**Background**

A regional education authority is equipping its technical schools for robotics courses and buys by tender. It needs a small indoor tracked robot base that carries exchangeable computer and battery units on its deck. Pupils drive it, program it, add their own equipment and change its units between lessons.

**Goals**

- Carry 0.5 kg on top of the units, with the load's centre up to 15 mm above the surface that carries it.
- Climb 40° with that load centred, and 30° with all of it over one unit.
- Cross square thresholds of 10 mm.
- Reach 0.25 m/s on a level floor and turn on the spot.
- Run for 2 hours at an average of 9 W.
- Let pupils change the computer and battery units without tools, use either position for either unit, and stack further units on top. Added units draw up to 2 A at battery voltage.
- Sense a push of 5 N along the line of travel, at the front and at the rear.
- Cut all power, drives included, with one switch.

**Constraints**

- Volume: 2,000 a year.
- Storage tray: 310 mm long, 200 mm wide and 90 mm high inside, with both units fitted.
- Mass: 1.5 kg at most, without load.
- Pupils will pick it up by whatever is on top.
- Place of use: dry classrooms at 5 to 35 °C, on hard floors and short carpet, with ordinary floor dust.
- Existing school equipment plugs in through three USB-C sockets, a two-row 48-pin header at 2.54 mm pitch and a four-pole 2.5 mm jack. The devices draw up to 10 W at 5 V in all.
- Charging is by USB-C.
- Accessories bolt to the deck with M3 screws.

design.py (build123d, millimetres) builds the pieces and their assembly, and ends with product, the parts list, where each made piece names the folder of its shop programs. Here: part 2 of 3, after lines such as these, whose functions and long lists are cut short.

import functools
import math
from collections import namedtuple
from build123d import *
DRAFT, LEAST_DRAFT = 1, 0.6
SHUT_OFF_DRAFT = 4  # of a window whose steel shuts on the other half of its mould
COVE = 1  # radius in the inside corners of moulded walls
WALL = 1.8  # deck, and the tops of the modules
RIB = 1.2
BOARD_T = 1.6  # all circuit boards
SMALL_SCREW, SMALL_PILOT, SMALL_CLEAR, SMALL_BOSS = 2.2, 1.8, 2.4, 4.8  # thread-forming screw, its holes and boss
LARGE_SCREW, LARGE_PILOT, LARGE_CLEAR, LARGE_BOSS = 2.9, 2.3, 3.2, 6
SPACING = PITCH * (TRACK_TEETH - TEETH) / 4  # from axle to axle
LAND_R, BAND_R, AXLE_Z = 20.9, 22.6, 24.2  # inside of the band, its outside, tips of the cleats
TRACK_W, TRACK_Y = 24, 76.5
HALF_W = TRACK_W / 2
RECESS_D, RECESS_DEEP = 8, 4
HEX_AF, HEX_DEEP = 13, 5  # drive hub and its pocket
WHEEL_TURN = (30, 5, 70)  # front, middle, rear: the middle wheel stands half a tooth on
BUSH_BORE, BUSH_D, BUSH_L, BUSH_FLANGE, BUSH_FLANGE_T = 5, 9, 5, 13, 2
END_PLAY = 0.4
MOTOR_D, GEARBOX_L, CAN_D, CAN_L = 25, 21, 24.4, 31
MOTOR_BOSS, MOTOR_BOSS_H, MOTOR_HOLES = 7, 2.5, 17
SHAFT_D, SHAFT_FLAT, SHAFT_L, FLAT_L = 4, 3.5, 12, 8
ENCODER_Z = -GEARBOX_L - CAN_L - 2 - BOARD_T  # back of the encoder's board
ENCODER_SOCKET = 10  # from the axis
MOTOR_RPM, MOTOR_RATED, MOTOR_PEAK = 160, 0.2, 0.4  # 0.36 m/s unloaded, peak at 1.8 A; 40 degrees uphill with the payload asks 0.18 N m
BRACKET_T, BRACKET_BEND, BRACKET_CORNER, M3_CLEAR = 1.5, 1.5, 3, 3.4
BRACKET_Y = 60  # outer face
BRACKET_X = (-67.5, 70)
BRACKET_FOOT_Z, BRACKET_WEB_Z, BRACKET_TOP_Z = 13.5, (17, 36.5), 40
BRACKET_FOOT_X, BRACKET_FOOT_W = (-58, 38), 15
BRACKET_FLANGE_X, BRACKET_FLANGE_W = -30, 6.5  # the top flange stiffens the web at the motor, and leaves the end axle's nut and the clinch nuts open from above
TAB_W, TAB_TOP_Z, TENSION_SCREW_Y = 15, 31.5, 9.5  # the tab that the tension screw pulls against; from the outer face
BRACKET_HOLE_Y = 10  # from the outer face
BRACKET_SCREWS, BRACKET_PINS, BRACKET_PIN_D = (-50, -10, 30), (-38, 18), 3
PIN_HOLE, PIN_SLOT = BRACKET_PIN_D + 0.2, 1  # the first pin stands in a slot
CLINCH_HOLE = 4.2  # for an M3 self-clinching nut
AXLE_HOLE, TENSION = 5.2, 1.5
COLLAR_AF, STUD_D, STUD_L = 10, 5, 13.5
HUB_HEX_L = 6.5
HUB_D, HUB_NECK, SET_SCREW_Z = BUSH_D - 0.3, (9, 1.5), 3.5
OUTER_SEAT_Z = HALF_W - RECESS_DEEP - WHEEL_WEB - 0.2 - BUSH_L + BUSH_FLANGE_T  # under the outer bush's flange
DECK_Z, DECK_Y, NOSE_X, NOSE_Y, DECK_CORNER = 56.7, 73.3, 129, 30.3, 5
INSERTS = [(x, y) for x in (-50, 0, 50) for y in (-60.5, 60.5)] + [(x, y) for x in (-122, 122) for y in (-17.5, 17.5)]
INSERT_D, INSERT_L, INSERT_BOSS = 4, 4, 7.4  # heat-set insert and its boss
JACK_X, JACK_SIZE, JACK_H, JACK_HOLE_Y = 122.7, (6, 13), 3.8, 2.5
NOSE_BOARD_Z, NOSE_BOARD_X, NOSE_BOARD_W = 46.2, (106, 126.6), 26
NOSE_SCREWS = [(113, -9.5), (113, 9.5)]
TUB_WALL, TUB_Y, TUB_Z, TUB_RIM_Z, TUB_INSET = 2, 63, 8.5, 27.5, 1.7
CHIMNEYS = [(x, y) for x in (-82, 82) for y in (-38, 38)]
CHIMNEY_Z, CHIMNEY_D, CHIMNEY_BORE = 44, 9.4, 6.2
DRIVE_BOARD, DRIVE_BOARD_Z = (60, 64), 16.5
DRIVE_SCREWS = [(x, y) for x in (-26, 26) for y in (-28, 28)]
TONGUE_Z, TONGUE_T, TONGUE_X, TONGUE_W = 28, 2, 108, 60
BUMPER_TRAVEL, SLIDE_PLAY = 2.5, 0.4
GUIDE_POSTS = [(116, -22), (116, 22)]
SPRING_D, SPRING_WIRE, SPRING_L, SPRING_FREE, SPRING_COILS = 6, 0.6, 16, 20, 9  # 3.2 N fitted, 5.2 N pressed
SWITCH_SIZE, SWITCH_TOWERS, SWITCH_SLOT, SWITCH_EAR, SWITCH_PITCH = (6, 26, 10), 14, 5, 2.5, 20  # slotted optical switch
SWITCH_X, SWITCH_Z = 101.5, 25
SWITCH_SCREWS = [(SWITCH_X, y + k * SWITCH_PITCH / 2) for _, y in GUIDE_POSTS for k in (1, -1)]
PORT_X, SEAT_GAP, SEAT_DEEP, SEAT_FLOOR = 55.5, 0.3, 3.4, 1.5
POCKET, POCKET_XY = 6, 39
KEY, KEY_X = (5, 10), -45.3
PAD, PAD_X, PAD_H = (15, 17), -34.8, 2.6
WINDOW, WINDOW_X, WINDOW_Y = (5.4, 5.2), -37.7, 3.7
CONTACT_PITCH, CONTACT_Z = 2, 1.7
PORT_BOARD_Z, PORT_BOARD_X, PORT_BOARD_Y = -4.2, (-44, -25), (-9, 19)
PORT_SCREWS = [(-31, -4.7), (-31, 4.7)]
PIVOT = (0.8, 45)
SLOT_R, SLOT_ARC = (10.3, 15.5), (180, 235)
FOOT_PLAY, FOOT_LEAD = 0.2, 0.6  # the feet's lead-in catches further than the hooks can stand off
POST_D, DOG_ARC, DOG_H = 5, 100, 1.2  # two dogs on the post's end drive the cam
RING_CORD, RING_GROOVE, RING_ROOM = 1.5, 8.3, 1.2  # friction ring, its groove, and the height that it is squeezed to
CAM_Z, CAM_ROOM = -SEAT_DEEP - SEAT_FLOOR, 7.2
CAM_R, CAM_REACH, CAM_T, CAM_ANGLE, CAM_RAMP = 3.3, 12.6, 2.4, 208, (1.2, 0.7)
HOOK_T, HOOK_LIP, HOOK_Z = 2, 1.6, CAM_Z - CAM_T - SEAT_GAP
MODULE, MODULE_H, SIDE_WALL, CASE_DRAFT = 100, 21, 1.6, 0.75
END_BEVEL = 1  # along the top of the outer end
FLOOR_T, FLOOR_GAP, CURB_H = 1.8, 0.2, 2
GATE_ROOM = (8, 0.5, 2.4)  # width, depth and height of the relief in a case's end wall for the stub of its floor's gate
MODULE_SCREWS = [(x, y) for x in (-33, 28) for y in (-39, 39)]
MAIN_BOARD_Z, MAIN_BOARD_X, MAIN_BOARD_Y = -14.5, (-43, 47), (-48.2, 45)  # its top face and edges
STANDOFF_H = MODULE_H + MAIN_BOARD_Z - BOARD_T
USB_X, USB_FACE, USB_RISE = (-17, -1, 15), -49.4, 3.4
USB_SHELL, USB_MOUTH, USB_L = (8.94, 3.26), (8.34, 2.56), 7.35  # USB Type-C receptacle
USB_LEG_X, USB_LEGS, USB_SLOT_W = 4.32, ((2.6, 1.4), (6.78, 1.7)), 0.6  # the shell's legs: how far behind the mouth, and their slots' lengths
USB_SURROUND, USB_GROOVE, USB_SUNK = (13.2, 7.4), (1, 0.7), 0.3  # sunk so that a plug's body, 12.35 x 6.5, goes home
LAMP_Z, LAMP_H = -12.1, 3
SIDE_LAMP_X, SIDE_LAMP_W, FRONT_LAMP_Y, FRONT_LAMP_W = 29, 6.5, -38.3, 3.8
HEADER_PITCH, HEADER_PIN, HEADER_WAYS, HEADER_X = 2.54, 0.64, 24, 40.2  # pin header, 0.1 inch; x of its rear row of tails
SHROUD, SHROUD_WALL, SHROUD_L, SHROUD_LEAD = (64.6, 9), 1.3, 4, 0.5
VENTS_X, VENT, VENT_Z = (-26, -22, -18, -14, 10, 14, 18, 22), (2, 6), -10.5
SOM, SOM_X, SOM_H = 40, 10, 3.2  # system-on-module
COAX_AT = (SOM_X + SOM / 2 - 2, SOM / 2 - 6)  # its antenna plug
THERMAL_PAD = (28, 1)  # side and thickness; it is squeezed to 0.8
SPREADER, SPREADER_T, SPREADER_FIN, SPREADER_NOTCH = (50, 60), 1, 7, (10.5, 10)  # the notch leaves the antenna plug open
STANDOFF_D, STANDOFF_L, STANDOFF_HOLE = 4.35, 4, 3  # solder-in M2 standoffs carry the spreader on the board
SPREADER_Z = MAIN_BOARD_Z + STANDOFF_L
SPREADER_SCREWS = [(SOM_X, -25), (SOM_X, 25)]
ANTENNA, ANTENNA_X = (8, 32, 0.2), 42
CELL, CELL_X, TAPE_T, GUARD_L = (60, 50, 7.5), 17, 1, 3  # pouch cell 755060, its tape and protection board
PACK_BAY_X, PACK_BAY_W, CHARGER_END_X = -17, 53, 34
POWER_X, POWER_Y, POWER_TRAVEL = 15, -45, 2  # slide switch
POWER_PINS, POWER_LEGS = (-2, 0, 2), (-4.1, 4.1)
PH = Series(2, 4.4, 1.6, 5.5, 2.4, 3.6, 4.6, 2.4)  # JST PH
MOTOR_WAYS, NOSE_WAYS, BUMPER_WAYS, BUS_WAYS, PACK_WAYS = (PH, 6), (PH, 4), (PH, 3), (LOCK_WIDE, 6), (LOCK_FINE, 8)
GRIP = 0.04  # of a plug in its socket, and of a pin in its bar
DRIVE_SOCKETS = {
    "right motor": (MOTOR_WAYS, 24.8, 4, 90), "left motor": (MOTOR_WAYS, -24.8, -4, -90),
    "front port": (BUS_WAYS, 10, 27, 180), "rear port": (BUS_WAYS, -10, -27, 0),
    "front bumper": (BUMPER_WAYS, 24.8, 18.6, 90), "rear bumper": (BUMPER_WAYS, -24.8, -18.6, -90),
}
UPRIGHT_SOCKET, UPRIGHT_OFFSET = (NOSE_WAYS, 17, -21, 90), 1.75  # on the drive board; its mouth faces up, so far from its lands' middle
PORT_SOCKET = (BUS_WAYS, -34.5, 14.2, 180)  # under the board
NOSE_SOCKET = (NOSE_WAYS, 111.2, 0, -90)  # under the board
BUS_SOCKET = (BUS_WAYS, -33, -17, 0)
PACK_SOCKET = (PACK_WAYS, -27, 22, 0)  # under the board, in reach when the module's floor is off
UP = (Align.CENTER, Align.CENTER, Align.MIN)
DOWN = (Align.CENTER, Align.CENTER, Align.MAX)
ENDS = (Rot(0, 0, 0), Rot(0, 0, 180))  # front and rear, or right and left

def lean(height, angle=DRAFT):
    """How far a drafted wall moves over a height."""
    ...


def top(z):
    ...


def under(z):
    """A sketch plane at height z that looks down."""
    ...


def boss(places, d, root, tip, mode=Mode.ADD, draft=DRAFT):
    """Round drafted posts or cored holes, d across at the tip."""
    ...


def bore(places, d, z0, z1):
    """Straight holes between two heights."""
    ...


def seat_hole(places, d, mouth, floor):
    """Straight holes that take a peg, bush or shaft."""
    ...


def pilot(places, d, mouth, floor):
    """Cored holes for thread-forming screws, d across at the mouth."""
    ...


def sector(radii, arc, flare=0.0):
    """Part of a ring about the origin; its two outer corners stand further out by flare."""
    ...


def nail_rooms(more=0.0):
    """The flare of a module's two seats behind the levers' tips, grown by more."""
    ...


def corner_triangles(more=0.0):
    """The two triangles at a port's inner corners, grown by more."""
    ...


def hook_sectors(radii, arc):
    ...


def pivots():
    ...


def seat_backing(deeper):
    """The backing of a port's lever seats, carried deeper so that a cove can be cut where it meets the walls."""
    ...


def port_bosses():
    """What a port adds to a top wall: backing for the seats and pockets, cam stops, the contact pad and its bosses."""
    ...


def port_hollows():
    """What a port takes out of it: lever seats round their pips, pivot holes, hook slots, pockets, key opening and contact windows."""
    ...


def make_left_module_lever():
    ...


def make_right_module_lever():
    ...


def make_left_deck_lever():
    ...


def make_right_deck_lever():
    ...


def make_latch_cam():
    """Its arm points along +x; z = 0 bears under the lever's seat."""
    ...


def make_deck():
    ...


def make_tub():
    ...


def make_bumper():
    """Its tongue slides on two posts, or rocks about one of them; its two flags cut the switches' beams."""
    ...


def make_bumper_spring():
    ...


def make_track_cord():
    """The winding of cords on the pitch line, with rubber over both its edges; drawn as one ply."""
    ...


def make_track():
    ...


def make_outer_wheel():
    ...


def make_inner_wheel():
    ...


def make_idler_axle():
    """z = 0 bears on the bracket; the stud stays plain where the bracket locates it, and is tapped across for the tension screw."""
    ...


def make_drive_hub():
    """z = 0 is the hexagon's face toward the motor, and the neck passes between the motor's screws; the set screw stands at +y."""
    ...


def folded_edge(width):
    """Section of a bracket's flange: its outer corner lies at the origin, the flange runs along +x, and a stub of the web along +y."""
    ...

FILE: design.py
def make_side_bracket():
    """The right one, a channel; y = 0 is its outer face, and foot, top flange and tab point to +y."""
    (rear, front), (heel, toe), (low, high) = BRACKET_X, BRACKET_FOOT_X, BRACKET_WEB_Z
    web_end = rear + BRACKET_BEND + BRACKET_T + 0.5
    with BuildPart() as bracket:
        for width, corner, along, length in ((BRACKET_FOOT_W, (heel, 0, BRACKET_FOOT_Z), (1, 0, 0), toe - heel),
                                             (BRACKET_FLANGE_W, (front, 0, BRACKET_TOP_Z), (-1, 0, 0), front - BRACKET_FLANGE_X),
                                             (TAB_W, (rear, 0, TAB_TOP_Z), (0, 0, -1), TAB_TOP_Z - low)):
            with BuildSketch(Plane(corner, x_dir=(0, 1, 0), z_dir=along)):
                add(folded_edge(width))
            extrude(amount=length)
        with BuildSketch(Plane.XZ):
            Polygon((web_end, low), (front, low), (front, high), (BRACKET_FLANGE_X, high), (BRACKET_FLANGE_X, TAB_TOP_Z), (web_end, TAB_TOP_Z), align=None)
            fillet([vertices().sort_by_distance(corner)[0] for corner in ((front, low), (BRACKET_FLANGE_X, TAB_TOP_Z))], BRACKET_CORNER)
            with Locations((0, AXLE_Z)):
                Circle(AXLE_HOLE / 2, mode=Mode.SUBTRACT)
            with Locations((-SPACING, AXLE_Z)):  # sets the track's tension
                SlotCenterToCenter(2 * TENSION, AXLE_HOLE, mode=Mode.SUBTRACT)
            with Locations((SPACING, AXLE_Z)):
                Circle(MOTOR_BOSS / 2 + 0.1, mode=Mode.SUBTRACT)
                with GridLocations(MOTOR_HOLES, 0, 2, 1):
                    Circle(M3_CLEAR / 2, mode=Mode.SUBTRACT)
        extrude(amount=-BRACKET_T)
        with Locations(Location((rear, TENSION_SCREW_Y, AXLE_Z), (0, 90, 0))):
            Cylinder(M3_CLEAR / 2, BRACKET_T, align=UP, mode=Mode.SUBTRACT)
        bore([(x, BRACKET_HOLE_Y) for x in BRACKET_SCREWS], CLINCH_HOLE, BRACKET_FOOT_Z, low)
        bore([(BRACKET_PINS[1], BRACKET_HOLE_Y)], PIN_HOLE, BRACKET_FOOT_Z, low)
        with BuildSketch(top(BRACKET_FOOT_Z)):
            with Locations((BRACKET_PINS[0], BRACKET_HOLE_Y)):
                SlotCenterToCenter(PIN_SLOT, PIN_HOLE)
        extrude(amount=BRACKET_T, mode=Mode.SUBTRACT)
    return bracket.part


# ---------------------------------------------------------------- modules

@functools.cache
def case_body(wall=0.0):
    """A module's case as a solid block, or with a wall the room inside it."""
    with BuildPart() as body:
        with BuildSketch(top(-MODULE_H)):
            RectangleRounded(MODULE - 2 * wall, MODULE - 2 * wall, 0.6 if wall else 1.2)
        extrude(amount=MODULE_H - wall * WALL / SIDE_WALL, taper=CASE_DRAFT)
        if not wall:
            fillet(body.edges().group_by(Axis.Z)[-1], 0.4)
    return body.part


def case_room(ceiling):
    """The room in a case under a ceiling, coved in all its corners."""
    with BuildPart() as room:
        with BuildSketch(top(-MODULE_H)):
            Rectangle(MODULE - 2 * SIDE_WALL, MODULE - 2 * SIDE_WALL)
        extrude(amount=MODULE_H + ceiling, taper=CASE_DRAFT)
        fillet(room.edges() - room.edges().group_by(Axis.Z)[0], SIDE_WALL / 2)
    return room.part


def wall_plane(turn, z):
    """A sketch plane at height z on the outside of a case's wall: turn 0 looks to -y, 90 to +x, 180 to +y."""
    return Plane(Rot(0, 0, turn) * Pos(0, lean(MODULE_H + z, CASE_DRAFT) - MODULE / 2, z) * Rot(90, 0, 0))


def gate_room():
    """A relief inside a case's outer end wall, which clears the stub of the floor's gate."""
    width, deep, high = GATE_ROOM
    with BuildPart() as room:
        with BuildSketch(top(-MODULE_H)):
            with Locations((MODULE / 2 - SIDE_WALL + deep, 0)):
                RectangleRounded(4 * deep, width, deep, align=(Align.MAX, Align.CENTER))
        extrude(amount=high, taper=DRAFT)
    return room.part


@functools.cache
def case_shell():
    """What both cases share: walls, the port on top, four bosses, and the side lamp's opening."""
    with BuildPart() as case:
        add(seat_backing(2 * COVE))
        add(case_room(CAM_Z), mode=Mode.SUBTRACT)
        add(port_bosses())
        with BuildSketch(under(-WALL / 2)):
            add(nail_rooms(WALL - 0.4))
        extrude(amount=-CAM_Z - WALL / 2, taper=DRAFT)
        with BuildSketch(top(-MODULE_H)):
            RectangleRounded(MODULE - SIDE_WALL, MODULE - SIDE_WALL, 1)
        extrude(amount=MODULE_H + 2 * PAD_H, mode=Mode.INTERSECT)
        add(case_body() - case_room(-WALL))
        boss(MODULE_SCREWS, SMALL_BOSS, -WALL / 2, MAIN_BOARD_Z)
        add([port_hollows(), gate_room()], mode=Mode.SUBTRACT)
        with BuildSketch(under(0)):
            add(nail_rooms())
        extrude(amount=SEAT_DEEP, taper=DRAFT, mode=Mode.SUBTRACT)
        with BuildSketch(Plane.XZ):
            with Locations((MODULE / 2 - lean(MODULE_H, CASE_DRAFT), 0)):
                RegularPolygon(END_BEVEL, 4)
        extrude(amount=MODULE / 2, both=True, mode=Mode.SUBTRACT)
        boss(pivots(), CAM_ROOM, -MODULE_H, CAM_Z, Mode.SUBTRACT, CASE_DRAFT)  # room for the cams' hubs
        pilot(MODULE_SCREWS, SMALL_PILOT, MAIN_BOARD_Z, -WALL - 0.2)
        lamp_opening(0, SIDE_LAMP_X, SIDE_LAMP_W)
    return case.part


def lamp_opening(turn, along, width):
    with BuildSketch(wall_plane(turn, LAMP_Z)) as opening:
        with Locations((along, 0)):
            RectangleRounded(width + 0.25, LAMP_H + 0.25, 0.6)
    extrude(opening.sketch, amount=SIDE_WALL + 0.3, both=True, mode=Mode.SUBTRACT)


def usb_openings(places):
    """Openings for USB-C receptacles, each in an oval groove."""
    plane = wall_plane(0, MAIN_BOARD_Z + USB_RISE)
    with BuildSketch(plane) as grooves:
        with Locations(*[(x, 0) for x in places]):
            SlotOverall(*USB_SURROUND)
            SlotOverall(*[v - 2 * USB_GROOVE[0] for v in USB_SURROUND], mode=Mode.SUBTRACT)
    extrude(grooves.sketch, amount=USB_GROOVE[1], both=True, mode=Mode.SUBTRACT)
    with BuildSketch(plane) as surrounds:
        with Locations(*[(x, 0) for x in places]):
            SlotOverall(*USB_SURROUND)
    extrude(surrounds.sketch, amount=USB_SUNK, both=True, mode=Mode.SUBTRACT)
    with BuildSketch(plane) as mouths:
        with Locations(*[(x, 0) for x in places]):
            SlotOverall(*[v + 0.3 for v in USB_SHELL])
    extrude(mouths.sketch, amount=SIDE_WALL + 0.3, both=True, mode=Mode.SUBTRACT)


def make_computer_case():
    front = wall_plane(90, MAIN_BOARD_Z + HEADER_PITCH)
    with BuildPart() as case:
        add(case_shell())
        usb_openings(USB_X)
        lamp_opening(90, FRONT_LAMP_Y, FRONT_LAMP_W)
        with BuildSketch(front.offset(-0.5)):
            RectangleRounded(SHROUD[0] + 0.15, SHROUD[1] + 0.15, 1.6)
        extrude(amount=SHROUD_L + 0.5, taper=DRAFT)
        with BuildSketch(Plane(front.offset(SHROUD_L).origin, front.x_dir, -front.z_dir)):
            RectangleRounded(*[v - 2 * SHROUD_WALL for v in SHROUD], 0.5)
        extrude(amount=SHROUD_L + SIDE_WALL + 0.3, taper=LEAST_DRAFT, mode=Mode.SUBTRACT)
        with BuildSketch(Plane(front.offset(SHROUD_L).origin, front.x_dir, -front.z_dir)):
            RectangleRounded(*[v - 2 * (SHROUD_WALL - SHROUD_LEAD) for v in SHROUD], 0.5 + SHROUD_LEAD)
        extrude(amount=SHROUD_LEAD + 0.1, taper=45, mode=Mode.SUBTRACT)
        with BuildSketch(wall_plane(180, VENT_Z)):
            with Locations(*[(-x, 0) for x in VENTS_X]):
                SlotOverall(VENT[1], VENT[0], rotation=90)
        extrude(amount=SIDE_WALL + 0.3, both=True, mode=Mode.SUBTRACT)
    return case.part


def make_battery_case():
    with BuildPart() as case:
        add(case_shell())
        usb_openings(USB_X[:1])  # charging inlet
        with BuildSketch(wall_plane(0, MAIN_BOARD_Z + 2.2)):  # for the power switch
            with Locations((POWER_X, 0)):
                RectangleRounded(POWER_TRAVEL + 3, 2.5, 0.5)
        extrude(amount=SIDE_WALL + 0.3, both=True, mode=Mode.SUBTRACT)
    return case.part


def hanging_sectors(radii, arc, root, tip):
    """A drafted pair of sectors that hangs from one height down to another."""
    with BuildPart() as pair:
        with BuildSketch(top(-root)):
            add(hook_sectors(radii, arc))
        extrude(amount=root - tip, taper=DRAFT)
        mirror(about=Plane.XY, mode=Mode.REPLACE)
    return pair.part


def hook_reliefs():
    """The room over each hook's lip, which runs up through the floor so that the mould can form it. It leans more where it is open than along the hook's stem."""
    high, low, stem = FLOOR_T + CURB_H, HOOK_Z - 0.05, SLOT_R[1] - SEAT_GAP - HOOK_T - 0.05
    with BuildPart() as reliefs:
        for z in (low, high):
            wider = lean(z - low, SHUT_OFF_DRAFT)
            past = 0.3 + math.degrees(wider / SLOT_R[0])
            with BuildSketch(top(z)):
                with Locations(PIVOT):
                    add(sector((SLOT_R[0] + 0.1 - wider, stem + lean(z - low)), (SLOT_ARC[0] + 2 - past, SLOT_ARC[1] - 2 + past), wider - lean(z - low)))
        loft(ruled=True)
        mirror(about=Plane.XZ)
    return reliefs.part


def foot_outlines(inset):
    """A module's feet, key and corner triangles, drawn in by inset from the pockets that they stand in."""
    with BuildSketch() as outlines:
        add(corner_triangles(-inset))
        with Locations((POCKET_XY, POCKET_XY), (POCKET_XY, -POCKET_XY)):
            RectangleRounded(POCKET - 2 * inset, POCKET - 2 * inset, 0.7)
        with Locations((KEY_X, 0)):
            RectangleRounded(KEY[0] - 2 * inset, KEY[1] - 2 * inset, 0.7)
    return outlines.sketch.faces().sort_by(lambda face: (round(face.center().Y), face.center().X))


def make_module_floor():
    """z = 0 is its underside."""
    side = MODULE - 2 * (SIDE_WALL + FLOOR_GAP)
    feet = [(POCKET_XY, POCKET_XY), (POCKET_XY, -POCKET_XY)]
    sole, ankle = -SEAT_GAP - SEAT_DEEP, FOOT_PLAY + lean(SEAT_DEEP, 3 * DRAFT)
    levels = ((0, FOOT_PLAY), (sole + 1.5 * FOOT_LEAD, ankle), (sole, ankle + FOOT_LEAD))
    with BuildPart() as floor:
        with BuildSketch():
            RectangleRounded(side, side, 0.6)
        extrude(amount=FLOOR_T)
        for outlines in zip(*[[Pos(0, 0, z) * face for face in foot_outlines(inset)] for z, inset in levels]):
            loft(outlines, ruled=True)
        add(hanging_sectors((SLOT_R[0] + SEAT_GAP, SLOT_R[1] - SEAT_GAP), (SLOT_ARC[0] + 2, SLOT_ARC[1] - 2), 0, HOOK_Z - HOOK_LIP))  # hooks
        chamfer(floor.edges().group_by(Axis.Z)[0], 0.5)
        with BuildSketch(top(FLOOR_T)):  # a curb spreads each hook's load into the floor
            add(hook_sectors((SLOT_R[0] - 2.4, SLOT_R[1] - SEAT_GAP), (SLOT_ARC[0] - 10, SLOT_ARC[1] + 10)))
        extrude(amount=CURB_H, taper=DRAFT)
        add(hook_reliefs(), mode=Mode.SUBTRACT)
        with BuildSketch(under(FLOOR_T)):  # cores out the feet
            with Locations(*feet):
                RectangleRounded(POCKET - 3.2, POCKET - 3.2, 0.4)
            with Locations((KEY_X, 0)):
                RectangleRounded(KEY[0] - 3.2, KEY[1] - 3.2, 0.4)
        extrude(amount=SEAT_GAP + SEAT_DEEP + 0.3, taper=DRAFT, mode=Mode.SUBTRACT)
        with BuildSketch():  # the contact pad of the port below comes through here
            with Locations((PAD_X + 0.1, 0)):
                RectangleRounded(PAD[0] + 0.6, PAD[1] + 0.8, 1.5)
        extrude(amount=FLOOR_T, mode=Mode.SUBTRACT)
        with BuildSketch(top(FLOOR_T)):  # ribs that stiffen it beside the pack
            with Locations(*[(CELL_X - 3, s * (CELL[1] + 1 + RIB) / 2) for s in (1, -1)]):
                Rectangle(CELL[0] - 14, RIB)
        extrude(amount=CURB_H, taper=DRAFT)
        boss(MODULE_SCREWS, SMALL_BOSS + 2.4, FLOOR_T, STANDOFF_H)
        boss(MODULE_SCREWS, SMALL_BOSS - 0.2, 0, STANDOFF_H - BOARD_T, Mode.SUBTRACT)
        bore(MODULE_SCREWS, SMALL_CLEAR, 0, STANDOFF_H)
    return floor.part


def lamp_window(width):
    """z = 0 lies on the inside of the wall, and the lens points to +z."""
    with BuildPart() as window:
        with BuildSketch():
            RectangleRounded(width, LAMP_H, 0.5)
        extrude(amount=SIDE_WALL)
        with BuildSketch():
            RectangleRounded(width + 3, LAMP_H + 1.2, 0.5)
        extrude(amount=-1.1)
    return window.part


def make_side_window():
    return lamp_window(SIDE_LAMP_W)


def make_front_window():
    return lamp_window(FRONT_LAMP_W)


def make_heat_spreader():
    """z = 0 is its underside."""
    length, width = SPREADER
    with BuildPart() as spreader:
        with BuildSketch(Plane.YZ.offset(SOM_X - length / 2)):
            Rectangle(width, SPREADER_FIN, align=(Align.CENTER, Align.MIN))
            fillet(vertices().group_by(Axis.Y)[0], 2 * SPREADER_T)
            with Locations((0, SPREADER_T)):
                RectangleRounded(width - 2 * SPREADER_T, 2 * SPREADER_FIN, SPREADER_T, align=(Align.CENTER, Align.MIN), mode=Mode.SUBTRACT)
        extrude(amount=length)
        with Locations((SOM_X + length / 2, COAX_AT[1])):
            Box(*SPREADER_NOTCH, SPREADER_T, align=(Align.MAX, Align.CENTER, Align.MIN), mode=Mode.SUBTRACT)
        bore(SPREADER_SCREWS, SMALL_CLEAR, 0, SPREADER_T)
    return spreader.part


# ---------------------------------------------------------------- circuit boards (bare; z = 0 is the underside)

def box_corners(xs, ys):
    return [(xs[0], ys[0]), (xs[1], ys[0]), (xs[1], ys[1]), (xs[0], ys[1])]


def header_pins():
    """Where the header's tails stand, pin 1 first."""
    return [(HEADER_X + row * HEADER_PITCH, ((HEADER_WAYS - 1) / 2 - k) * HEADER_PITCH) for k in range(HEADER_WAYS) for row in (0, 1)]


def contacts():
    """The eight contacts of a port."""
    return [(WINDOW_X + i * CONTACT_PITCH / 2, s * WINDOW_Y + j * CONTACT_PITCH / 2) for s in (1, -1) for j in (1, -1) for i in (-1, 1)]


BOARD_CORNER = 1.5
DRIVE_OUTLINE = box_corners(*[(-v / 2, v / 2) for v in DRIVE_BOARD])
PORT_OUTLINE = box_corners(PORT_BOARD_X, PORT_BOARD_Y)
NOSE_OUTLINE = box_corners(NOSE_BOARD_X, (-NOSE_BOARD_W / 2, NOSE_BOARD_W / 2))
COMPUTER_OUTLINE = box_corners(MAIN_BOARD_X, MAIN_BOARD_Y)
CHARGER_OUTLINE = box_corners((MAIN_BOARD_X[0], CHARGER_END_X), MAIN_BOARD_Y)
CHARGER_OUTLINE[2:2] = [(CHARGER_END_X, -PACK_BAY_W / 2), (PACK_BAY_X, -PACK_BAY_W / 2), (PACK_BAY_X, PACK_BAY_W / 2), (CHARGER_END_X, PACK_BAY_W / 2)]


def board(outline, screws):
    with BuildPart() as bare:
        with BuildSketch():
            Polygon(*outline, align=None)
            fillet(vertices(), BOARD_CORNER)
        extrude(amount=BOARD_T)
        bore(screws, SMALL_CLEAR, 0, BOARD_T)
    return bare.part


def usb_slots(places):
    """Plated slots for the legs of USB-C receptacles."""
    with BuildSketch() as slots:
        for behind, length in USB_LEGS:
            with Locations(*[(x + side * USB_LEG_X, USB_FACE + behind) for x in places for side in (1, -1)]):
                SlotOverall(length, USB_SLOT_W, rotation=90)
    extrude(slots.sketch, amount=BOARD_T, mode=Mode.SUBTRACT)


def make_drive_board():
    return board(DRIVE_OUTLINE, DRIVE_SCREWS)


def make_port_board():
    return board(PORT_OUTLINE, PORT_SCREWS)


def make_nose_board():
    return board(NOSE_OUTLINE, NOSE_SCREWS)


def make_computer_board():
    with BuildPart() as bare:
        add(board(COMPUTER_OUTLINE, MODULE_SCREWS))
        bore(header_pins(), 1, 0, BOARD_T)
        bore(SPREADER_SCREWS, STANDOFF_HOLE, 0, BOARD_T)
        usb_slots(USB_X)
    return bare.part


def make_charger_board():
    with BuildPart() as bare:
        add(board(CHARGER_OUTLINE, MODULE_SCREWS))
        bore([(POWER_X + x, POWER_Y) for x in POWER_PINS], 0.9, 0, BOARD_T)
        bore([(POWER_X + x, POWER_Y) for x in POWER_LEGS], 1.5, 0, BOARD_T)
        usb_slots(USB_X[:1])
    return bare.part


# ---------------------------------------------------------------- bought parts

def make_gear_motor():
    """z = 0 is the gearbox's face; the encoder's socket lies at +x."""
    with BuildPart() as motor:
        Cylinder(MOTOR_D / 2, GEARBOX_L, align=DOWN)
        Cylinder(CAN_D / 2, GEARBOX_L + CAN_L, align=DOWN)
        fillet(motor.edges().group_by(Axis.Z)[0], 1)
        Cylinder(MOTOR_BOSS / 2, MOTOR_BOSS_H, align=UP)
        Cylinder(3.2, -ENCODER_Z, align=DOWN)  # rear bearing
        with Locations((0, 0, ENCODER_Z)):
            Cylinder(CAN_D / 2, BOARD_T, align=UP)  # encoder board
            Cylinder(7, 5, align=DOWN)  # cap over its magnet
            with Locations((ENCODER_SOCKET, 0)):
                Box(PH.height, socket_width(*MOTOR_WAYS), PH.front + PH.back, align=DOWN)
        with Locations((ENCODER_SOCKET, 0, ENCODER_Z - PH.front - PH.back)):
            Box(PH.plug_h, socket_width(*MOTOR_WAYS) - 2, PH.plug_in, align=UP, mode=Mode.SUBTRACT)
            with Locations((-PH.height / 2, 0)):
                Box(PH.height, 2, PH.plug_in, align=UP, mode=Mode.SUBTRACT)
        bore([(MOTOR_HOLES / 2, 0), (-MOTOR_HOLES / 2, 0)], 3, 0, -4)
        bore([(0, 0)], SHAFT_D + 0.06, MOTOR_BOSS_H, -6)
    return motor.part


def make_motor_shaft():
    with BuildPart() as shaft:
        with Locations((0, 0, SHAFT_L)):
            Cylinder(SHAFT_D / 2 - 0.01, SHAFT_L + 5.9, align=DOWN)
        chamfer(shaft.edges().group_by(Axis.Z)[-1], 0.4)
        with Locations((0, SHAFT_FLAT, SHAFT_L)):
            Box(SHAFT_D, SHAFT_D, FLAT_L, align=DOWN, mode=Mode.SUBTRACT)
    return shaft.part


def make_bush():
    with BuildPart() as bush:
        Cylinder(BUSH_FLANGE / 2, BUSH_FLANGE_T, align=UP)
        Cylinder(BUSH_D / 2, BUSH_L - BUSH_FLANGE_T, align=DOWN)
        bore([(0, 0)], BUSH_BORE, BUSH_L, -BUSH_L)
        rims = bush.edges().filter_by(GeomType.CIRCLE).group_by(Axis.Z)
        chamfer(rims[0] + rims[-1], 0.3)
    return bush.part


def pan_screw(d, length, head, height, point):
    """A pan head screw with a cross recess; point is the length of its tapered tip."""
    with BuildPart() as screw:
        with BuildSketch(Plane.XZ):
            Polygon((0, -length), (max(d / 2 - point, 0.2), -length), (d / 2, point - length), (d / 2, 0), (head / 2, 0), (head / 2, 0.55 * height), (head / 3, height), (0, height), align=None)
        revolve(axis=Axis.Z)
        with Locations((0, 0, height)):
            Box(head / 2, d / 5, height / 2, align=DOWN, mode=Mode.SUBTRACT)
            Box(d / 5, head / 2, height / 2, align=DOWN, mode=Mode.SUBTRACT)
    return screw.part


def tapping_screw(d, length):
    return pan_screw(d, length, 1.9 * d, 0.83 * d, 0.8 * d)


def machine_screw(length):
    return pan_screw(3, length, 5.6, 2.4, 0.35)


def hexagon_socket(af, z, depth):
    with BuildSketch(top(z)) as key:
        RegularPolygon(af / 2, 6, major_radius=False)
    extrude(key.sketch, amount=-depth, mode=Mode.SUBTRACT)


def make_motor_screw():
    with BuildPart() as screw:
        with BuildSketch(Plane.XZ):
            Polygon((0, -5), (1.15, -5), (1.5, -4.65), (1.5, 0), (2.85, 0), (2.85, 0.25), (2.3, 1), (1.3, 1.65), (0, 1.65), align=None)
        revolve(axis=Axis.Z)
        hexagon_socket(2, 1.65, 1.1)
    return screw.part


def cap_screw(length):
    with BuildPart() as screw:
        Cylinder(2.75, 3, align=UP)
        Cylinder(1.5, length, align=DOWN)
        ends = screw.edges().filter_by(GeomType.CIRCLE).group_by(Axis.Z)
        chamfer(ends[0] + ends[-1], 0.3)
        hexagon_socket(2.5, 3, 1.6)
    return screw.part


def make_set_screw():
    with BuildPart() as screw:
        Cylinder(1.5, 4, align=DOWN)
        chamfer(screw.edges().group_by(Axis.Z)[0], 0.35)
        hexagon_socket(1.5, 0, 1.5)
    return screw.part


def ring(bore_d, outside, thickness, align=UP):
    with BuildPart() as part:
        Cylinder(outside / 2, thickness, align=align)
        Cylinder(bore_d / 2, thickness, align=align, mode=Mode.SUBTRACT)
    return part.part


def make_axle_nut():
    with BuildPart() as nut:
        with BuildSketch():
            RegularPolygon(4, 6, major_radius=False)
        extrude(amount=5)
        Cylinder(5.9, 1, align=UP)
        with Locations((0, 0, 1)):
            Cone(5.9, 4, 0.85, align=UP)
        bore([(0, 0)], STUD_D, 0, 5)
    return nut.part


def make_clinch_nut():
    with BuildPart() as nut:
        Cylinder(3.15, 1.5, align=UP)
        Cylinder(CLINCH_HOLE / 2, 0.9, align=DOWN)
        bore([(0, 0)], 3, 1.5, -0.9)
    return nut.part


def make_friction_ring():
    with BuildPart() as o_ring:
        Torus((POST_D + RING_CORD) / 2, RING_CORD / 2)
    return o_ring.part


def make_bumper_switch():
    """Its beam crosses the slot along y, 7.5 above its base."""
    thick, length, height = SWITCH_SIZE
    with BuildPart() as case:
        with BuildSketch():
            SlotOverall(length, thick, rotation=90)
        extrude(amount=SWITCH_EAR)
        Box(thick, SWITCH_TOWERS, height, align=UP)
        with Locations((0, 0, SWITCH_EAR)):
            Box(thick, SWITCH_SLOT, height, align=UP, mode=Mode.SUBTRACT)
        bore([(0, SWITCH_PITCH / 2), (0, -SWITCH_PITCH / 2)], LARGE_CLEAR, 0, SWITCH_EAR)
    return case.part


def make_spreader_standoff():
    with BuildPart() as standoff:
        Cylinder(STANDOFF_D / 2, STANDOFF_L, align=UP)
        Cylinder(STANDOFF_HOLE / 2 - 0.1, BOARD_T - 0.2, align=DOWN)
        bore([(0, 0)], 2, STANDOFF_L, -BOARD_T)
    return standoff.part


def make_power_switch():
    with BuildPart() as body:
        Box(8.6, 4.5, 4.4, align=UP)
        with Locations((0, -2.25, 2.2)):
            Box(POWER_TRAVEL + 2.2, 2, 1.7, mode=Mode.SUBTRACT)
        with Locations(*[(x, 0) for x in POWER_PINS]):
            Box(0.6, 0.4, 3, align=DOWN)
        with Locations(*[(x, 0) for x in POWER_LEGS]):
            Box(0.3, 1.1, 3, align=DOWN)
    return body.part


def make_power_slider():
    with BuildPart() as slider:
        with Locations((-POWER_TRAVEL / 2, -1.3, 2.2)):
            Box(2, 4.95, 1.5, align=(Align.CENTER, Align.MAX, Align.CENTER))
    return slider.part


def socket_width(series, ways):
    return series.pitch * ways + 3.9


def wire_socket(series, ways, upright=False):
    """On the board at z = 0, its mouth toward -y; an upright one stands on its back."""
    width = socket_width(series, ways)
    with BuildPart() as socket:
        with Locations((0, (series.back - series.front) / 2)):
            Box(width, series.front + series.back, series.height, align=UP)
        with Locations((0, series.plug_in / 2 - series.front, series.height / 2)):
            Box(width - 2, series.plug_in, series.plug_h, mode=Mode.SUBTRACT)
            Box(2, series.plug_in, series.height, align=UP, mode=Mode.SUBTRACT)  # keyway
        with Locations(Location((0, series.back, 0), (-90 * upright, 0, 0))):
            with GridLocations(series.pitch, 0, ways, 1):
                Box(0.5, series.tails, 0.5, align=(Align.CENTER, Align.MIN, Align.MAX if upright else Align.MIN))  # solder tails
    return socket.part


def wire_plug(series, ways):
    """Where it sits in its socket."""
    width = socket_width(series, ways)
    with BuildPart() as plug:
        with Locations((0, series.plug_in / 2 - series.front, series.height / 2)):
            Box(width - 2 + GRIP, series.plug_in, series.plug_h + GRIP)
            Box(1.8, series.plug_in, series.height / 2 - 0.2, align=UP)  # key
        with Locations((0, -series.front - series.plug_out / 2, series.height / 2)):
            Box(width - 1, series.plug_out, (series.plug_h + series.height) / 2)
    return plug.part


def make_usb_socket():
    """On the board at z = 0, its mouth at y = 0 toward -y."""
    with BuildPart() as usb:
        with BuildSketch(Plane.XZ.shift_origin((0, 0, USB_RISE))):
            SlotOverall(*USB_SHELL)
        extrude(amount=-USB_L)
        with Locations((0, 1.5)):
            Box(USB_SHELL[0] - 2, USB_L - 1.5, USB_RISE - 1.4, align=(Align.CENTER, Align.MIN, Align.MIN))  # raised foot
        for behind, length in USB_LEGS:
            with Locations((USB_LEG_X, behind, USB_RISE), (-USB_LEG_X, behind, USB_RISE)):
                Box(0.25, length - USB_SLOT_W, USB_RISE + 1.2, align=DOWN)
        with BuildSketch(Plane.XZ.shift_origin((0, 0, USB_RISE))):
            SlotOverall(*USB_MOUTH)
        extrude(amount=-6.2, mode=Mode.SUBTRACT)
        with Locations((0, 1.4, USB_RISE)):
            Box(6.69, 5, 0.7, align=(Align.CENTER, Align.MIN, Align.CENTER))  # tongue
    return usb.part


def make_header_pins(side=HEADER_PIN):
    with BuildPart() as pins:
        for row in (0, 1):
            x, z = HEADER_X + row * HEADER_PITCH, (1.5 - row) * HEADER_PITCH
            places = [y for _, y in header_pins()[row::2]]
            with Locations(*[(x, y, -3) for y in places]):
                Box(side, side, z + 3 + side / 2, align=UP)
            with Locations(*[(x, y, z) for y in places]):
                Box(HEADER_X + 12.6 - x, side, side, align=(Align.MIN, Align.CENTER, Align.CENTER))
    return pins.part


def make_header_bar():
    with BuildPart() as bar:
        with Locations((HEADER_X + 5.3, 0)):
            Box(HEADER_PITCH, HEADER_WAYS * HEADER_PITCH, 2 * HEADER_PITCH, align=UP)
        add(make_header_pins(HEADER_PIN - GRIP), mode=Mode.SUBTRACT)
    return bar.part


def contact_block(height, pin_d):
    """The insulator of a port's contacts or a module's spring pins: two towers on a common foot."""
    with BuildPart() as block:
        with Locations((WINDOW_X, WINDOW_Y), (WINDOW_X, -WINDOW_Y)):
            Box(WINDOW[0] - 0.6, WINDOW[1] - 0.6, height, align=UP)
        with Locations((WINDOW_X, 0)):
            Box(WINDOW[0] - 0.6, 2 * WINDOW_Y, 1, align=UP)
        bore(contacts(), pin_d, 0, height)
    return block.part


def studs(*steps):
    """The eight pins of a block; each step is a diameter and the height that it reaches."""
    with BuildPart() as metal:
        for (d, z1), z0 in zip(steps, (0, *[z for _, z in steps])):
            with Locations(*[(x, y, z0) for x, y in contacts()]):
                Cylinder(d / 2, z1 - z0, align=UP)
    return metal.part


def make_contact_block():
    return contact_block(CONTACT_Z - PORT_BOARD_Z - 0.4, 1)


def make_contacts():
    return studs((1, CONTACT_Z - PORT_BOARD_Z - 0.4), (1.7, CONTACT_Z - PORT_BOARD_Z))


def make_spring_pin_block():
    return contact_block(2, 1.5)

def make_spring_pins():
    """Drawn pressed in by 1.1 of their 1.4 stroke."""
    return studs((1.5, 2.4), (0.9, STANDOFF_H + SEAT_GAP - CONTACT_Z))


def make_accessory_socket():
    height = DECK_Z + JACK_H - NOSE_BOARD_Z
    with BuildPart() as jack:
        with BuildSketch():
            RectangleRounded(*JACK_SIZE, 0.6)
        extrude(amount=height)
        fillet(jack.edges().group_by(Axis.Z)[-1], 0.5)
        with Locations((0, -2.6, height)):
            Box(3.4, 4.6, 0.4, align=DOWN, mode=Mode.SUBTRACT)
        seat_hole([(0, JACK_HOLE_Y)], 2.55, height, 1)  # takes a 2.5 mm jack plug, 11 to 12 long
    return jack.part


def make_processor_module():
    with BuildPart() as som:
        Box(SOM, SOM, 1.2, align=UP)
        Box(SOM - 8, SOM - 8, SOM_H, align=UP)  # shield can
        with Locations((COAX_AT[0] - SOM_X, COAX_AT[1])):
            Cylinder(1, SOM_H - 0.4, align=UP)  # antenna plug
    return som.part


def slab(*size):
    with BuildPart() as part:
        Box(*size, align=UP)
    return part.part


def make_battery_pack():
    """Two pouch cells, one on the other, with the protection board across their tabs."""
    with BuildPart() as pack:
        with Locations((0, 0, 0), (0, 0, CELL[2])):
            Box(*CELL, align=UP)
        fillet(pack.edges().filter_by(Axis.X), 2.2)
        with Locations((-(CELL[0] + GUARD_L) / 2, 0, CELL[2])):
            Box(GUARD_L, CELL[1] - 6, 12)
    return pack.part


if __name__ == "__main__":
    # Running gear: the right side as it stands, the left turned about z. Wheels run from the driven one to the end idler.
    SIDEWAYS = Rot(90, 0, 0)  # turns +z outward
    FLIP = Rot(180, 0, 0)
    axle_x = (SPACING, 0, -SPACING)
    wheels = [end * Pos(x, -TRACK_Y, AXLE_Z) * SIDEWAYS * Rot(0, 0, turn) for end in ENDS for x, turn in zip(axle_x, WHEEL_TURN)]
    driven, idlers = wheels[::3], [w for k, w in enumerate(wheels) if k % 3]
    axles = [end * Pos(x, -BRACKET_Y, AXLE_Z) * SIDEWAYS for end in ENDS for x in axle_x[1:]]
    motors = [end * Pos(SPACING, BRACKET_T - BRACKET_Y, AXLE_Z) * SIDEWAYS for end in ENDS]
    hubs = [w * Pos(0, 0, HEX_DEEP - HALF_W - HUB_HEX_L) for w in driven]
    shaft_ends = [w * Pos(0, 0, HALF_W - RECESS_DEEP + END_PLAY / 2) for w in wheels]
    tensioners = [end * Pos(BRACKET_X[0], TENSION_SCREW_Y - BRACKET_Y, AXLE_Z) * Rot(0, -90, 0) for end in ENDS]
    switches = [end * Pos(SWITCH_X, y, SWITCH_Z) for end in ENDS for _, y in GUIDE_POSTS]
    springs = [end * Pos(TONGUE_X - SPRING_L, 0, TONGUE_Z + TONGUE_T / 2) * Rot(0, 90, 0) for end in ENDS]
    bracket_feet = [(x, BRACKET_HOLE_Y - BRACKET_Y) for x in BRACKET_SCREWS]
    tracks = [end * Pos(0, -TRACK_Y, AXLE_Z) * SIDEWAYS for end in ENDS]
    bumper_posts = [end * Pos(x, y, TONGUE_Z + TONGUE_T + SLIDE_PLAY) for end in ENDS for x, y in GUIDE_POSTS]

    # Ports: front deck, rear deck, computer, battery. Latches: left then right on each.
    deck_ports = [end * Pos(PORT_X, 0, DECK_Z) for end in ENDS]
    computer, battery = modules = [port * Pos(0, 0, SEAT_GAP + MODULE_H) for port in deck_ports]
    ports = deck_ports + modules
    latches = [port * Pos(x, y) for port in ports for x, y in pivots()]
    cams = [latch * Pos(0, 0, CAM_Z) * Rot(0, 0, CAM_ANGLE * (-1) ** k) for k, latch in enumerate(latches)]
    main_tops = [module * Pos(0, 0, MAIN_BOARD_Z) for module in modules]
    pack_z = -WALL - TAPE_T - 2 * CELL[2]

    def window(turn, along):
        return Rot(0, 0, turn) * Pos(along, lean(MODULE_H + LAMP_Z, CASE_DRAFT) + SIDE_WALL - MODULE / 2, LAMP_Z) * Rot(90 - CASE_DRAFT, 0, 0)

    def seat(face, socket, below=False):
        return face * Pos(*socket[1:3]) * Rot(0, 0, socket[3]) * Rot(0, 180 * below, 0)

    drive_top = Pos(0, 0, DRIVE_BOARD_Z + BOARD_T)
    drive = {name: seat(drive_top, socket) for name, socket in DRIVE_SOCKETS.items()}
    upright_socket = seat(drive_top, UPRIGHT_SOCKET) * Pos(0, UPRIGHT_OFFSET - PH.height / 2, PH.back) * Rot(-90, 0, 0)
    nose_socket = seat(Pos(0, 0, NOSE_BOARD_Z - BOARD_T), NOSE_SOCKET, True)
    port_sockets = [seat(port * Pos(0, 0, PORT_BOARD_Z - BOARD_T), PORT_SOCKET, True) for port in ports]
    bus_sockets = [seat(face, BUS_SOCKET) for face in main_tops]
    pack_socket = seat(main_tops[1] * Pos(0, 0, -BOARD_T), PACK_SOCKET, True)
    motor_sockets = [m * Plane((ENCODER_SOCKET + PH.height / 2, 0, ENCODER_Z - PH.back), (0, 1, 0), (-1, 0, 0)).location * Rot(0, 0, 180) for m in motors]
    six_ways, three_ways = [drive["right motor"], drive["left motor"]], [drive["front bumper"], drive["rear bumper"]]
    bus_ways = [drive["front port"], drive["rear port"], *port_sockets, *bus_sockets]

    def copies(shape, places):
        return [place * shape for place in places]

    def over(frames, places, z, turn=Rot(0, 0, 0)):
        return [frame * Pos(x, y, z) * turn for frame in frames for x, y in places]

    base = ENDS[:1]
    assembly = Compound(children=[
        Location() * make_tub(),  # Tub-1
        Location() * make_deck(),  # Deck-1
        *copies(make_side_bracket(), [end * Pos(0, -BRACKET_Y) for end in ENDS]),  # Side bracket
        *copies(make_gear_motor(), motors),  # Gear motor
        *copies(make_motor_shaft(), [m * Rot(0, 0, WHEEL_TURN[0]) for m in motors]),  # Motor shaft
        *copies(make_motor_screw(), over(motors, [(MOTOR_HOLES / 2, 0), (-MOTOR_HOLES / 2, 0)], BRACKET_T)),  # Motor screw
        *copies(make_clinch_nut(), over(ENDS, bracket_feet, BRACKET_FOOT_Z + BRACKET_T)),  # Bracket nut
        *copies(machine_screw(6), over(ENDS, bracket_feet, BRACKET_FOOT_Z - TUB_WALL, FLIP)),  # Bracket screw
        *copies(make_drive_hub(), hubs),  # Drive hub
        *copies(make_set_screw(), over(hubs, [(0, SHAFT_FLAT - SHAFT_D / 2 + 4)], SET_SCREW_Z, Rot(-90, 0, 0))),  # Set screw
        *copies(make_idler_axle(), axles),  # Idler axle
        *copies(make_axle_nut(), over(axles, [(0, 0)], -BRACKET_T, FLIP)),  # Axle nut
        *copies(cap_screw(20), tensioners),  # Tension screw
        *copies(make_inner_wheel(), [w * FLIP for w in wheels]),  # Inner wheel
        *copies(make_outer_wheel(), wheels),  # Outer wheel
        *copies(make_bush(), over(idlers, [(0, 0)], HEX_DEEP - HALF_W, FLIP)),  # Inner bush
        *copies(make_bush(), over(idlers, [(0, 0)], OUTER_SEAT_Z, FLIP)),  # Outer bush
        *copies(ring(3.2, 7, 0.5), shaft_ends),  # Wheel washer
        *copies(cap_screw(8), over(shaft_ends, [(0, 0)], 0.5)),  # Wheel screw
        *copies(make_track(), tracks),  # Track
        *copies(make_track_cord(), tracks),  # Track cord
        *copies(make_bumper(), ENDS),  # Bumper
        *copies(make_bumper_spring(), springs),  # Bumper spring
        *copies(ring(3.2, 9, 0.8), bumper_posts),  # Bumper washer
        *copies(tapping_screw(LARGE_SCREW, 9.5), over(bumper_posts, [(0, 0)], 0.8)),  # Bumper screw
        *copies(make_bumper_switch(), switches),  # Bumper switch
        *copies(tapping_screw(LARGE_SCREW, 8), over(ENDS, SWITCH_SCREWS, SWITCH_Z + SWITCH_EAR)),  # Switch screw
        Pos(0, 0, DRIVE_BOARD_Z) * make_drive_board(),  # Drive board-1
        *copies(tapping_screw(SMALL_SCREW, 6.5), over(base, DRIVE_SCREWS, DRIVE_BOARD_Z + BOARD_T)),  # Drive board screw
        *copies(tapping_screw(LARGE_SCREW, 9.5), over(base, CHIMNEYS, CHIMNEY_Z - TUB_WALL, FLIP)),  # Deck screw
        *copies(ring(3, INSERT_D, INSERT_L, DOWN), over(base, INSERTS, DECK_Z)),  # Deck insert
        Pos(0, 0, NOSE_BOARD_Z - BOARD_T) * make_nose_board(),  # Nose board-1
        Pos(JACK_X, 0, NOSE_BOARD_Z) * make_accessory_socket(),  # Accessory socket-1
        *copies(tapping_screw(SMALL_SCREW, 6.5), over(base, NOSE_SCREWS, NOSE_BOARD_Z - BOARD_T, FLIP)),  # Nose board screw
        *copies(make_left_deck_lever(), latches[0:4:2]),  # Left deck lever
        *copies(make_right_deck_lever(), latches[1:4:2]),  # Right deck lever
        *copies(make_left_module_lever(), latches[4::2]),  # Left module lever
        *copies(make_right_module_lever(), latches[5::2]),  # Right module lever
        *copies(make_friction_ring(), over(latches, [(0, 0)], RING_ROOM / 2 - SEAT_DEEP)),  # Friction ring
        *copies(make_latch_cam(), cams),  # Latch cam
        *copies(tapping_screw(SMALL_SCREW, 6), over(cams, [(0, 0)], -CAM_T, FLIP)),  # Cam screw
        *copies(make_port_board(), over(ports, [(0, 0)], PORT_BOARD_Z - BOARD_T)),  # Port board
        *copies(make_contact_block(), over(ports, [(0, 0)], PORT_BOARD_Z)),  # Contact block
        *copies(make_contacts(), over(ports, [(0, 0)], PORT_BOARD_Z)),  # Contacts
        *copies(tapping_screw(SMALL_SCREW, 6.5), over(ports, PORT_SCREWS, PORT_BOARD_Z - BOARD_T, FLIP)),  # Port screw
        computer * make_computer_case(),  # Computer case-1
        battery * make_battery_case(),  # Battery case-1
        *copies(make_module_floor(), over(modules, [(0, 0)], -MODULE_H)),  # Module floor
        *copies(tapping_screw(SMALL_SCREW, 9.5), over(modules, MODULE_SCREWS, MAIN_BOARD_Z - 2 * BOARD_T, FLIP)),  # Module screw
        *copies(make_side_window(), [module * window(0, SIDE_LAMP_X) for module in modules]),  # Side window
        computer * window(90, FRONT_LAMP_Y) * make_front_window(),  # Front window-1
        main_tops[0] * Pos(0, 0, -BOARD_T) * make_computer_board(),  # Computer board-1
        main_tops[1] * Pos(0, 0, -BOARD_T) * make_charger_board(),  # Charger board-1
        *copies(make_spring_pin_block(), over(main_tops, [(0, 0)], -BOARD_T, FLIP)),  # Spring pin block
        *copies(make_spring_pins(), over(main_tops, [(0, 0)], -BOARD_T, FLIP)),  # Spring pins
        *copies(make_usb_socket(), over(main_tops, [(x, USB_FACE) for x in USB_X], 0)[:4]),  # USB socket
        main_tops[0] * make_header_bar(),  # Header bar-1
        main_tops[0] * make_header_pins(),  # Header pins-1
        main_tops[0] * Pos(SOM_X, 0) * make_processor_module(),  # Processor module-1
        main_tops[0] * Pos(SOM_X, 0, SOM_H) * slab(THERMAL_PAD[0], *THERMAL_PAD),  # Thermal pad-1
        *copies(make_spreader_standoff(), over(main_tops[:1], SPREADER_SCREWS, 0)),  # Spreader standoff
        computer * Pos(0, 0, SPREADER_Z) * make_heat_spreader(),  # Heat spreader-1
        *copies(pan_screw(2, 4, 4, 1.6, 0.25), over([computer], SPREADER_SCREWS, SPREADER_Z + SPREADER_T)),  # Spreader screw
        computer * Pos(ANTENNA_X, 0, -WALL - ANTENNA[2]) * slab(*ANTENNA),  # Antenna-1
        main_tops[1] * Pos(POWER_X, POWER_Y) * make_power_switch(),  # Power switch-1
        main_tops[1] * Pos(POWER_X, POWER_Y) * make_power_slider(),  # Power slider-1
        battery * Pos(CELL_X, 0, -WALL - TAPE_T) * slab(CELL[0] - 7, CELL[1] - 10, TAPE_T),  # Pack tape-1
        battery * Pos(CELL_X, 0, pack_z) * make_battery_pack(),  # Battery pack-1
        *copies(wire_socket(*MOTOR_WAYS), six_ways),  # Six-way socket
        *copies(wire_plug(*MOTOR_WAYS), six_ways + motor_sockets),  # Six-way plug
        nose_socket * wire_socket(*NOSE_WAYS),  # Four-way socket-1
        upright_socket * wire_socket(*NOSE_WAYS, upright=True),  # Upright socket-1
        *copies(wire_plug(*NOSE_WAYS), [nose_socket, upright_socket]),  # Four-way plug
        *copies(wire_socket(*BUMPER_WAYS), three_ways),  # Three-way socket
        *copies(wire_plug(*BUMPER_WAYS), three_ways),  # Three-way plug
        *copies(wire_socket(*BUS_WAYS), bus_ways),  # Bus socket
        *copies(wire_plug(*BUS_WAYS), bus_ways),  # Bus plug
        pack_socket * wire_socket(*PACK_WAYS),  # Pack socket-1
        pack_socket * wire_plug(*PACK_WAYS),  # Pack plug-1
    ])

    # ------------------------------------------------------------ product

    def each(name, *numbers):
        return [f"{name}-{k}" for k in numbers]

    def point(frame, *xyz):
        return [round(v, 2) for v in (frame * Pos(*xyz)).position]

    def way(frame, *xyz):
        return [round(v, 3) + 0.0 for v in (frame * Pos(*xyz)).position - frame.position]

    def put(names, frame, direction, travel=30):
        return {"put": [names] if isinstance(names, str) else names, "from": way(frame, *direction), "travel": travel}

    def slide_in(name, module, *moves):
        return {"put": [name], "path": [way(module, *move) for move in (*moves, (0, 0, -30))]}

    def group(name, first, *steps):
        return {"group": name, "steps": [{"put": [first]}, *steps]}

    def made(name, material, finish):
        return {name: {"folder": name.lower().replace(" ", "_"), "material": material, "finish": finish}}

    def unit(name, material, finish, grams, **more):
        return {"bought": name, "material": material, "finish": finish, "grams": grams, **more}

    X, Y, Z, NX, NY, NZ = (1, 0, 0), (0, 1, 0), (0, 0, 1), (-1, 0, 0), (0, -1, 0), (0, 0, -1)
    HERE = ENDS[0]
    GREY, PALE, PAINTED = "#a3a4a8 plastic", "#cbcbcd plastic", "#cbcbcd paint"
    LOCKED = "with nylon locking patch"
    MOTOR = "gear motor 25 mm, 7.4 V, 75:1 spur gearbox, 160 rpm, 0.2 N m, 2.7 A stall, with capped Hall encoder"
    SLIDE_SWITCH = "slide switch SPDT, 8.6 x 4.4, 2 mm travel, lever 4, right angle"
    BUSH = "flanged sintered bush 5 x 9 x 5, flange 13 x 2"
    HEADER = "pin header 2 x 24, 2.54 mm, right angle"
    CONTACTS = "target connector, 8 gold contacts, 2 mm pitch, 4.5 A each"
    SPRING_PINS = "spring pin connector, 8 gold pins, 2 mm pitch, 4.6 high, 1.4 stroke, 0.6 N and 4.5 A each"
    PACK = "lithium polymer pack 2S of 755060 cells, 7.4 V 2.8 Ah, 8 A, with thermistor and balancing protection board that cuts off at 9 A"
    ph_ways = (("Six", 6), ("Four", 4), ("Three", 3))
    pieces = {
        **made("Tub", "PC-ABS", GREY), **made("Deck", "PC-ABS", GREY), **made("Bumper", "PC-ABS", PALE),
        **made("Computer case", "PC-ABS", GREY), **made("Battery case", "PC-ABS V0", GREY), **made("Module floor", "PBT-GF30 V0", GREY),
        **made("Inner wheel", "acetal (POM)", PALE), **made("Outer wheel", "acetal (POM)", PALE), **made("Track", "rubber EPDM", "#b9b9bb rubber"),
        **made("Left deck lever", "zinc", PAINTED), **made("Right deck lever", "zinc", PAINTED),
        **made("Left module lever", "zinc", PAINTED), **made("Right module lever", "zinc", PAINTED), **made("Latch cam", "zinc", "zinc"),
        **made("Side window", "PC", "white plastic"), **made("Front window", "PC", "white plastic"),
        **made("Side bracket", "galvanised steel DX51D", "zinc steel"), **made("Heat spreader", "aluminium 5052-H32", "aluminium"),
        **made("Idler axle", "free-cutting steel 11SMnPb30", "nickel"), **made("Drive hub", "brass C360", "brass"),
        **made("Bumper spring", "stainless steel 304", "stainless steel"),
        **{k: v for name in ("Drive", "Port", "Nose", "Computer", "Charger") for k, v in made(f"{name} board", "FR4", "FR4").items()},
        "Gear motor": unit(MOTOR, "steel", "steel", 93, threads=[{"male": False, "d": 3, "pitch": 0.5, "from": [x, 0, 0], "to": [x, 0, -4]} for x in (MOTOR_HOLES / 2, -MOTOR_HOLES / 2)]),
        "Motor shaft": unit(MOTOR, "steel", "steel", 2),
        "Motor screw": {"bought": f"ISO7380 M3x5 {LOCKED}"}, "Bracket screw": {"bought": f"ISO7045 M3x6 {LOCKED}"}, "Bracket nut": {"bought": "CLINCH M3"},
        "Set screw": {"bought": f"ISO4026 M3x4 {LOCKED}"}, "Track cord": unit("endless winding of aramid cord, dipped for rubber, 22.5 x 0.3", "fabric", "#c9a53c plastic", 3),
        "Wheel screw": {"bought": f"ISO4762 M3x8 {LOCKED}", "finish": "blackened steel"}, "Wheel washer": {"bought": "ISO7089 M3", "finish": "blackened steel"},
        "Tension screw": {"bought": f"ISO4762 M3x20 {LOCKED}", "finish": "blackened steel"},
        "Axle nut": unit("serrated flange nut M5, class 8, zinc plated, DIN 6923", "steel", "zinc steel", 2.1, threads=[{"male": False, "d": STUD_D, "pitch": 0.8, "from": [0, 0, 0], "to": [0, 0, 5]}]),
        "Inner bush": unit(BUSH, "sintered bronze", "bronze", 2.4), "Outer bush": unit(BUSH, "sintered bronze", "bronze", 2.4),
        "Bumper washer": unit("large washer M3, 3.2 x 9 x 0.8, ISO 7093", "steel", "zinc steel", 0.35),
        "Bumper screw": {"bought": "TAPPING 2.9x9.5"}, "Deck screw": {"bought": "TAPPING 2.9x9.5"}, "Switch screw": {"bought": "TAPPING 2.9x8"},
        "Cam screw": {"bought": "TAPPING 2.2x6"}, "Module screw": {"bought": "TAPPING 2.2x9.5"},
        **{f"{name} screw": {"bought": "TAPPING 2.2x6.5"} for name in ("Drive board", "Nose board", "Port")},
        "Deck insert": {"bought": "INSERT M3x4", "finish": "nickel"}, "Friction ring": {"bought": "ORING 5x1.5"},
        "Bumper switch": unit("slotted optical switch, 5 mm slot, with two ears and wire leads: infrared LED 1.2 V 20 mA and phototransistor", "PC", "black plastic", 1.1),
        "Power switch": unit(SLIDE_SWITCH, "steel", "steel", 0.37), "Power slider": unit(SLIDE_SWITCH, "PA6", "black plastic", 0.04),
        "Accessory socket": unit("jack socket 2.5 mm, 4 poles, upright, surface mount, 1 A", "PA6", "#e4e4e6 plastic", 1),
        "Contact block": unit(CONTACTS, "PBT", "white plastic", 0.35), "Contacts": unit(CONTACTS, "brass", "gold", 0.35),
        "Spring pin block": unit(SPRING_PINS, "PBT", "black plastic", 0.15), "Spring pins": unit(SPRING_PINS, "brass", "gold", 0.25),
        "USB socket": unit("USB Type-C receptacle, 16 pins, raised", "stainless steel", "dark grey paint", 0.9),
        "Header bar": unit(HEADER, "PBT", "black plastic", 1), "Header pins": unit(HEADER, "brass", "gold", 2.9),
        "Processor module": unit("system-on-module 40 x 40, four cores, Wi-Fi, 5 V 3 W", "FR4", "tin", 11),
        "Thermal pad": unit("thermal pad 28 x 28 x 1, soft, 3 W/mK", "silicone", "#8fa3bd rubber", 2),
        "Spreader standoff": unit("solder-in standoff M2 x 4, tinned steel", "steel", "tin", 0.4,
                                  threads=[{"male": False, "d": 2, "pitch": 0.4, "from": [0, 0, STANDOFF_L], "to": [0, 0, 0.2 - BOARD_T]}]),
        "Spreader screw": {"bought": f"ISO7045 M2x4 {LOCKED}"},
        "Antenna": unit("Wi-Fi antenna, self-adhesive foil, with 100 mm coax lead", "PET", "black plastic", 0.5),
        "Pack tape": unit("double-sided foam tape 1 mm", "foam", "white plastic", 0.6),
        "Battery pack": unit(PACK, "lithium polymer", "black plastic", 95),
        **{f"{word}-way socket": unit(f"JST PH socket, {n} ways, side entry, surface mount, 2 A", "PA6", "white plastic", round(0.1 * n + 0.2, 1)) for word, n in ph_ways},
        **{f"{word}-way plug": unit(f"JST PH plug, {n} ways, 2 A", "PA6", "white plastic", round(0.07 * n, 2)) for word, n in ph_ways},
        "Upright socket": unit("JST PH socket, 4 ways, top entry, surface mount, 2 A", "PA6", "white plastic", 0.6),
        "Bus socket": unit("Molex Pico-Lock 2.0 socket, 6 ways, surface mount, 4.5 A", "PA6", "black plastic", 0.3),
        "Bus plug": unit("Molex Pico-Lock 2.0 plug, 6 ways, 4.5 A", "PA6", "black plastic", 0.25),
        "Pack socket": unit("Molex Pico-Lock 1.5 socket, 8 ways, surface mount, 3 A", "PA6", "black plastic", 0.25),
        "Pack plug": unit("Molex Pico-Lock 1.5 plug, 8 ways, 3 A", "PA6", "black plastic", 0.2),
    }

    bodies, joints, joins, stops, couples, drives, order = {"frame": ["Tub-1"]}, [], [], [], [], [], []

    # Running gear. Each side is built on the bench, track and all, and dropped into the tub. The end axle's nut is only run up at first;
    # the tension screw draws the axle back to 4 N a strand (the track lifts 3 mm midway under 1 N), and the nut is then tightened from above.
    wheel_names = [f"{side} {name}" for side in ("right", "left") for name in ("drive wheel", "middle wheel", "end wheel")]
    for k, (side, end) in enumerate(zip(("right", "left"), ENDS), 1):
        first, pair = 3 * k - 2, (2 * k - 1, 2 * k)
        for n in range(first, first + 3):
            name, idler = wheel_names[n - 1], n - k
            halves = [f"Inner wheel-{n}", f"Outer wheel-{n}"]
            joints.append({"name": name, "type": "hinge", "on": "frame", "moves": name, "at": point(wheels[n - 1], 0, 0, 0), "axis": [0, 1, 0]})
            joins.append([*halves, "press"])
            if n == first:
                bodies[name] = [*halves, f"Motor shaft-{k}", f"Drive hub-{k}", f"Set screw-{k}", f"Wheel washer-{n}", f"Wheel screw-{n}"]
                drives.append({"joint": name, "by": [f"Gear motor-{k}", f"Motor shaft-{k}"], "rated": MOTOR_RATED, "peak": MOTOR_PEAK, "speed": 6 * MOTOR_RPM})
            else:
                bushes = [f"Inner bush-{idler}", f"Outer bush-{idler}"]
                bodies[name] = halves + bushes
                joins += [[bush, half, "press"] for bush, half in zip(bushes, halves)]
                couples += [{"follows": name, "drive": wheel_names[first - 1], "between": [f"{half}-{n}", f"{half}-{first}"], "belt": f"Track-{k}"} for half in ("Outer wheel", "Inner wheel")]
                order += [group(half, half, put(bush, end, Y)) for bush, half in zip(bushes, halves)]
        nuts = each("Bracket nut", first, first + 1, first + 2)
        joins += [[nut, f"Side bracket-{k}", "press"] for nut in nuts]
        joins += [[f"Six-way plug-{2 + k}", f"Gear motor-{k}", "press"], [f"Track-{k}", f"Track cord-{k}", "overmould"]]
        three = range(first, first + 3)
        inner, outer = [[put(f"{'@' * (n > first)}{half}-{n}", end, NY) for n in three] for half in ("Inner wheel", "Outer wheel")]
        order += [group(f"track {k}", f"Track cord-{k}", put(f"Track-{k}", end, NY)), group(  # the rubber is moulded over its cords
            f"{side} side", f"Side bracket-{k}", put(nuts, end, Z), put([f"Gear motor-{k}", f"Motor shaft-{k}"], end, Y), put(each("Motor screw", *pair), end, NY),
            put(f"Drive hub-{k}", end, NY), put(f"Set screw-{k}", hubs[k - 1], Y), put(each("Idler axle", *pair), end, NY), put(each("Axle nut", *pair), end, Y),
            *inner, put(f"@track {k}", end, NY), *outer, put(each("Wheel washer", *three), end, NY), put(each("Wheel screw", *three), end, NY),
            put(f"Tension screw-{k}", end, NX), put(f"Six-way plug-{2 + k}", end, Y))]
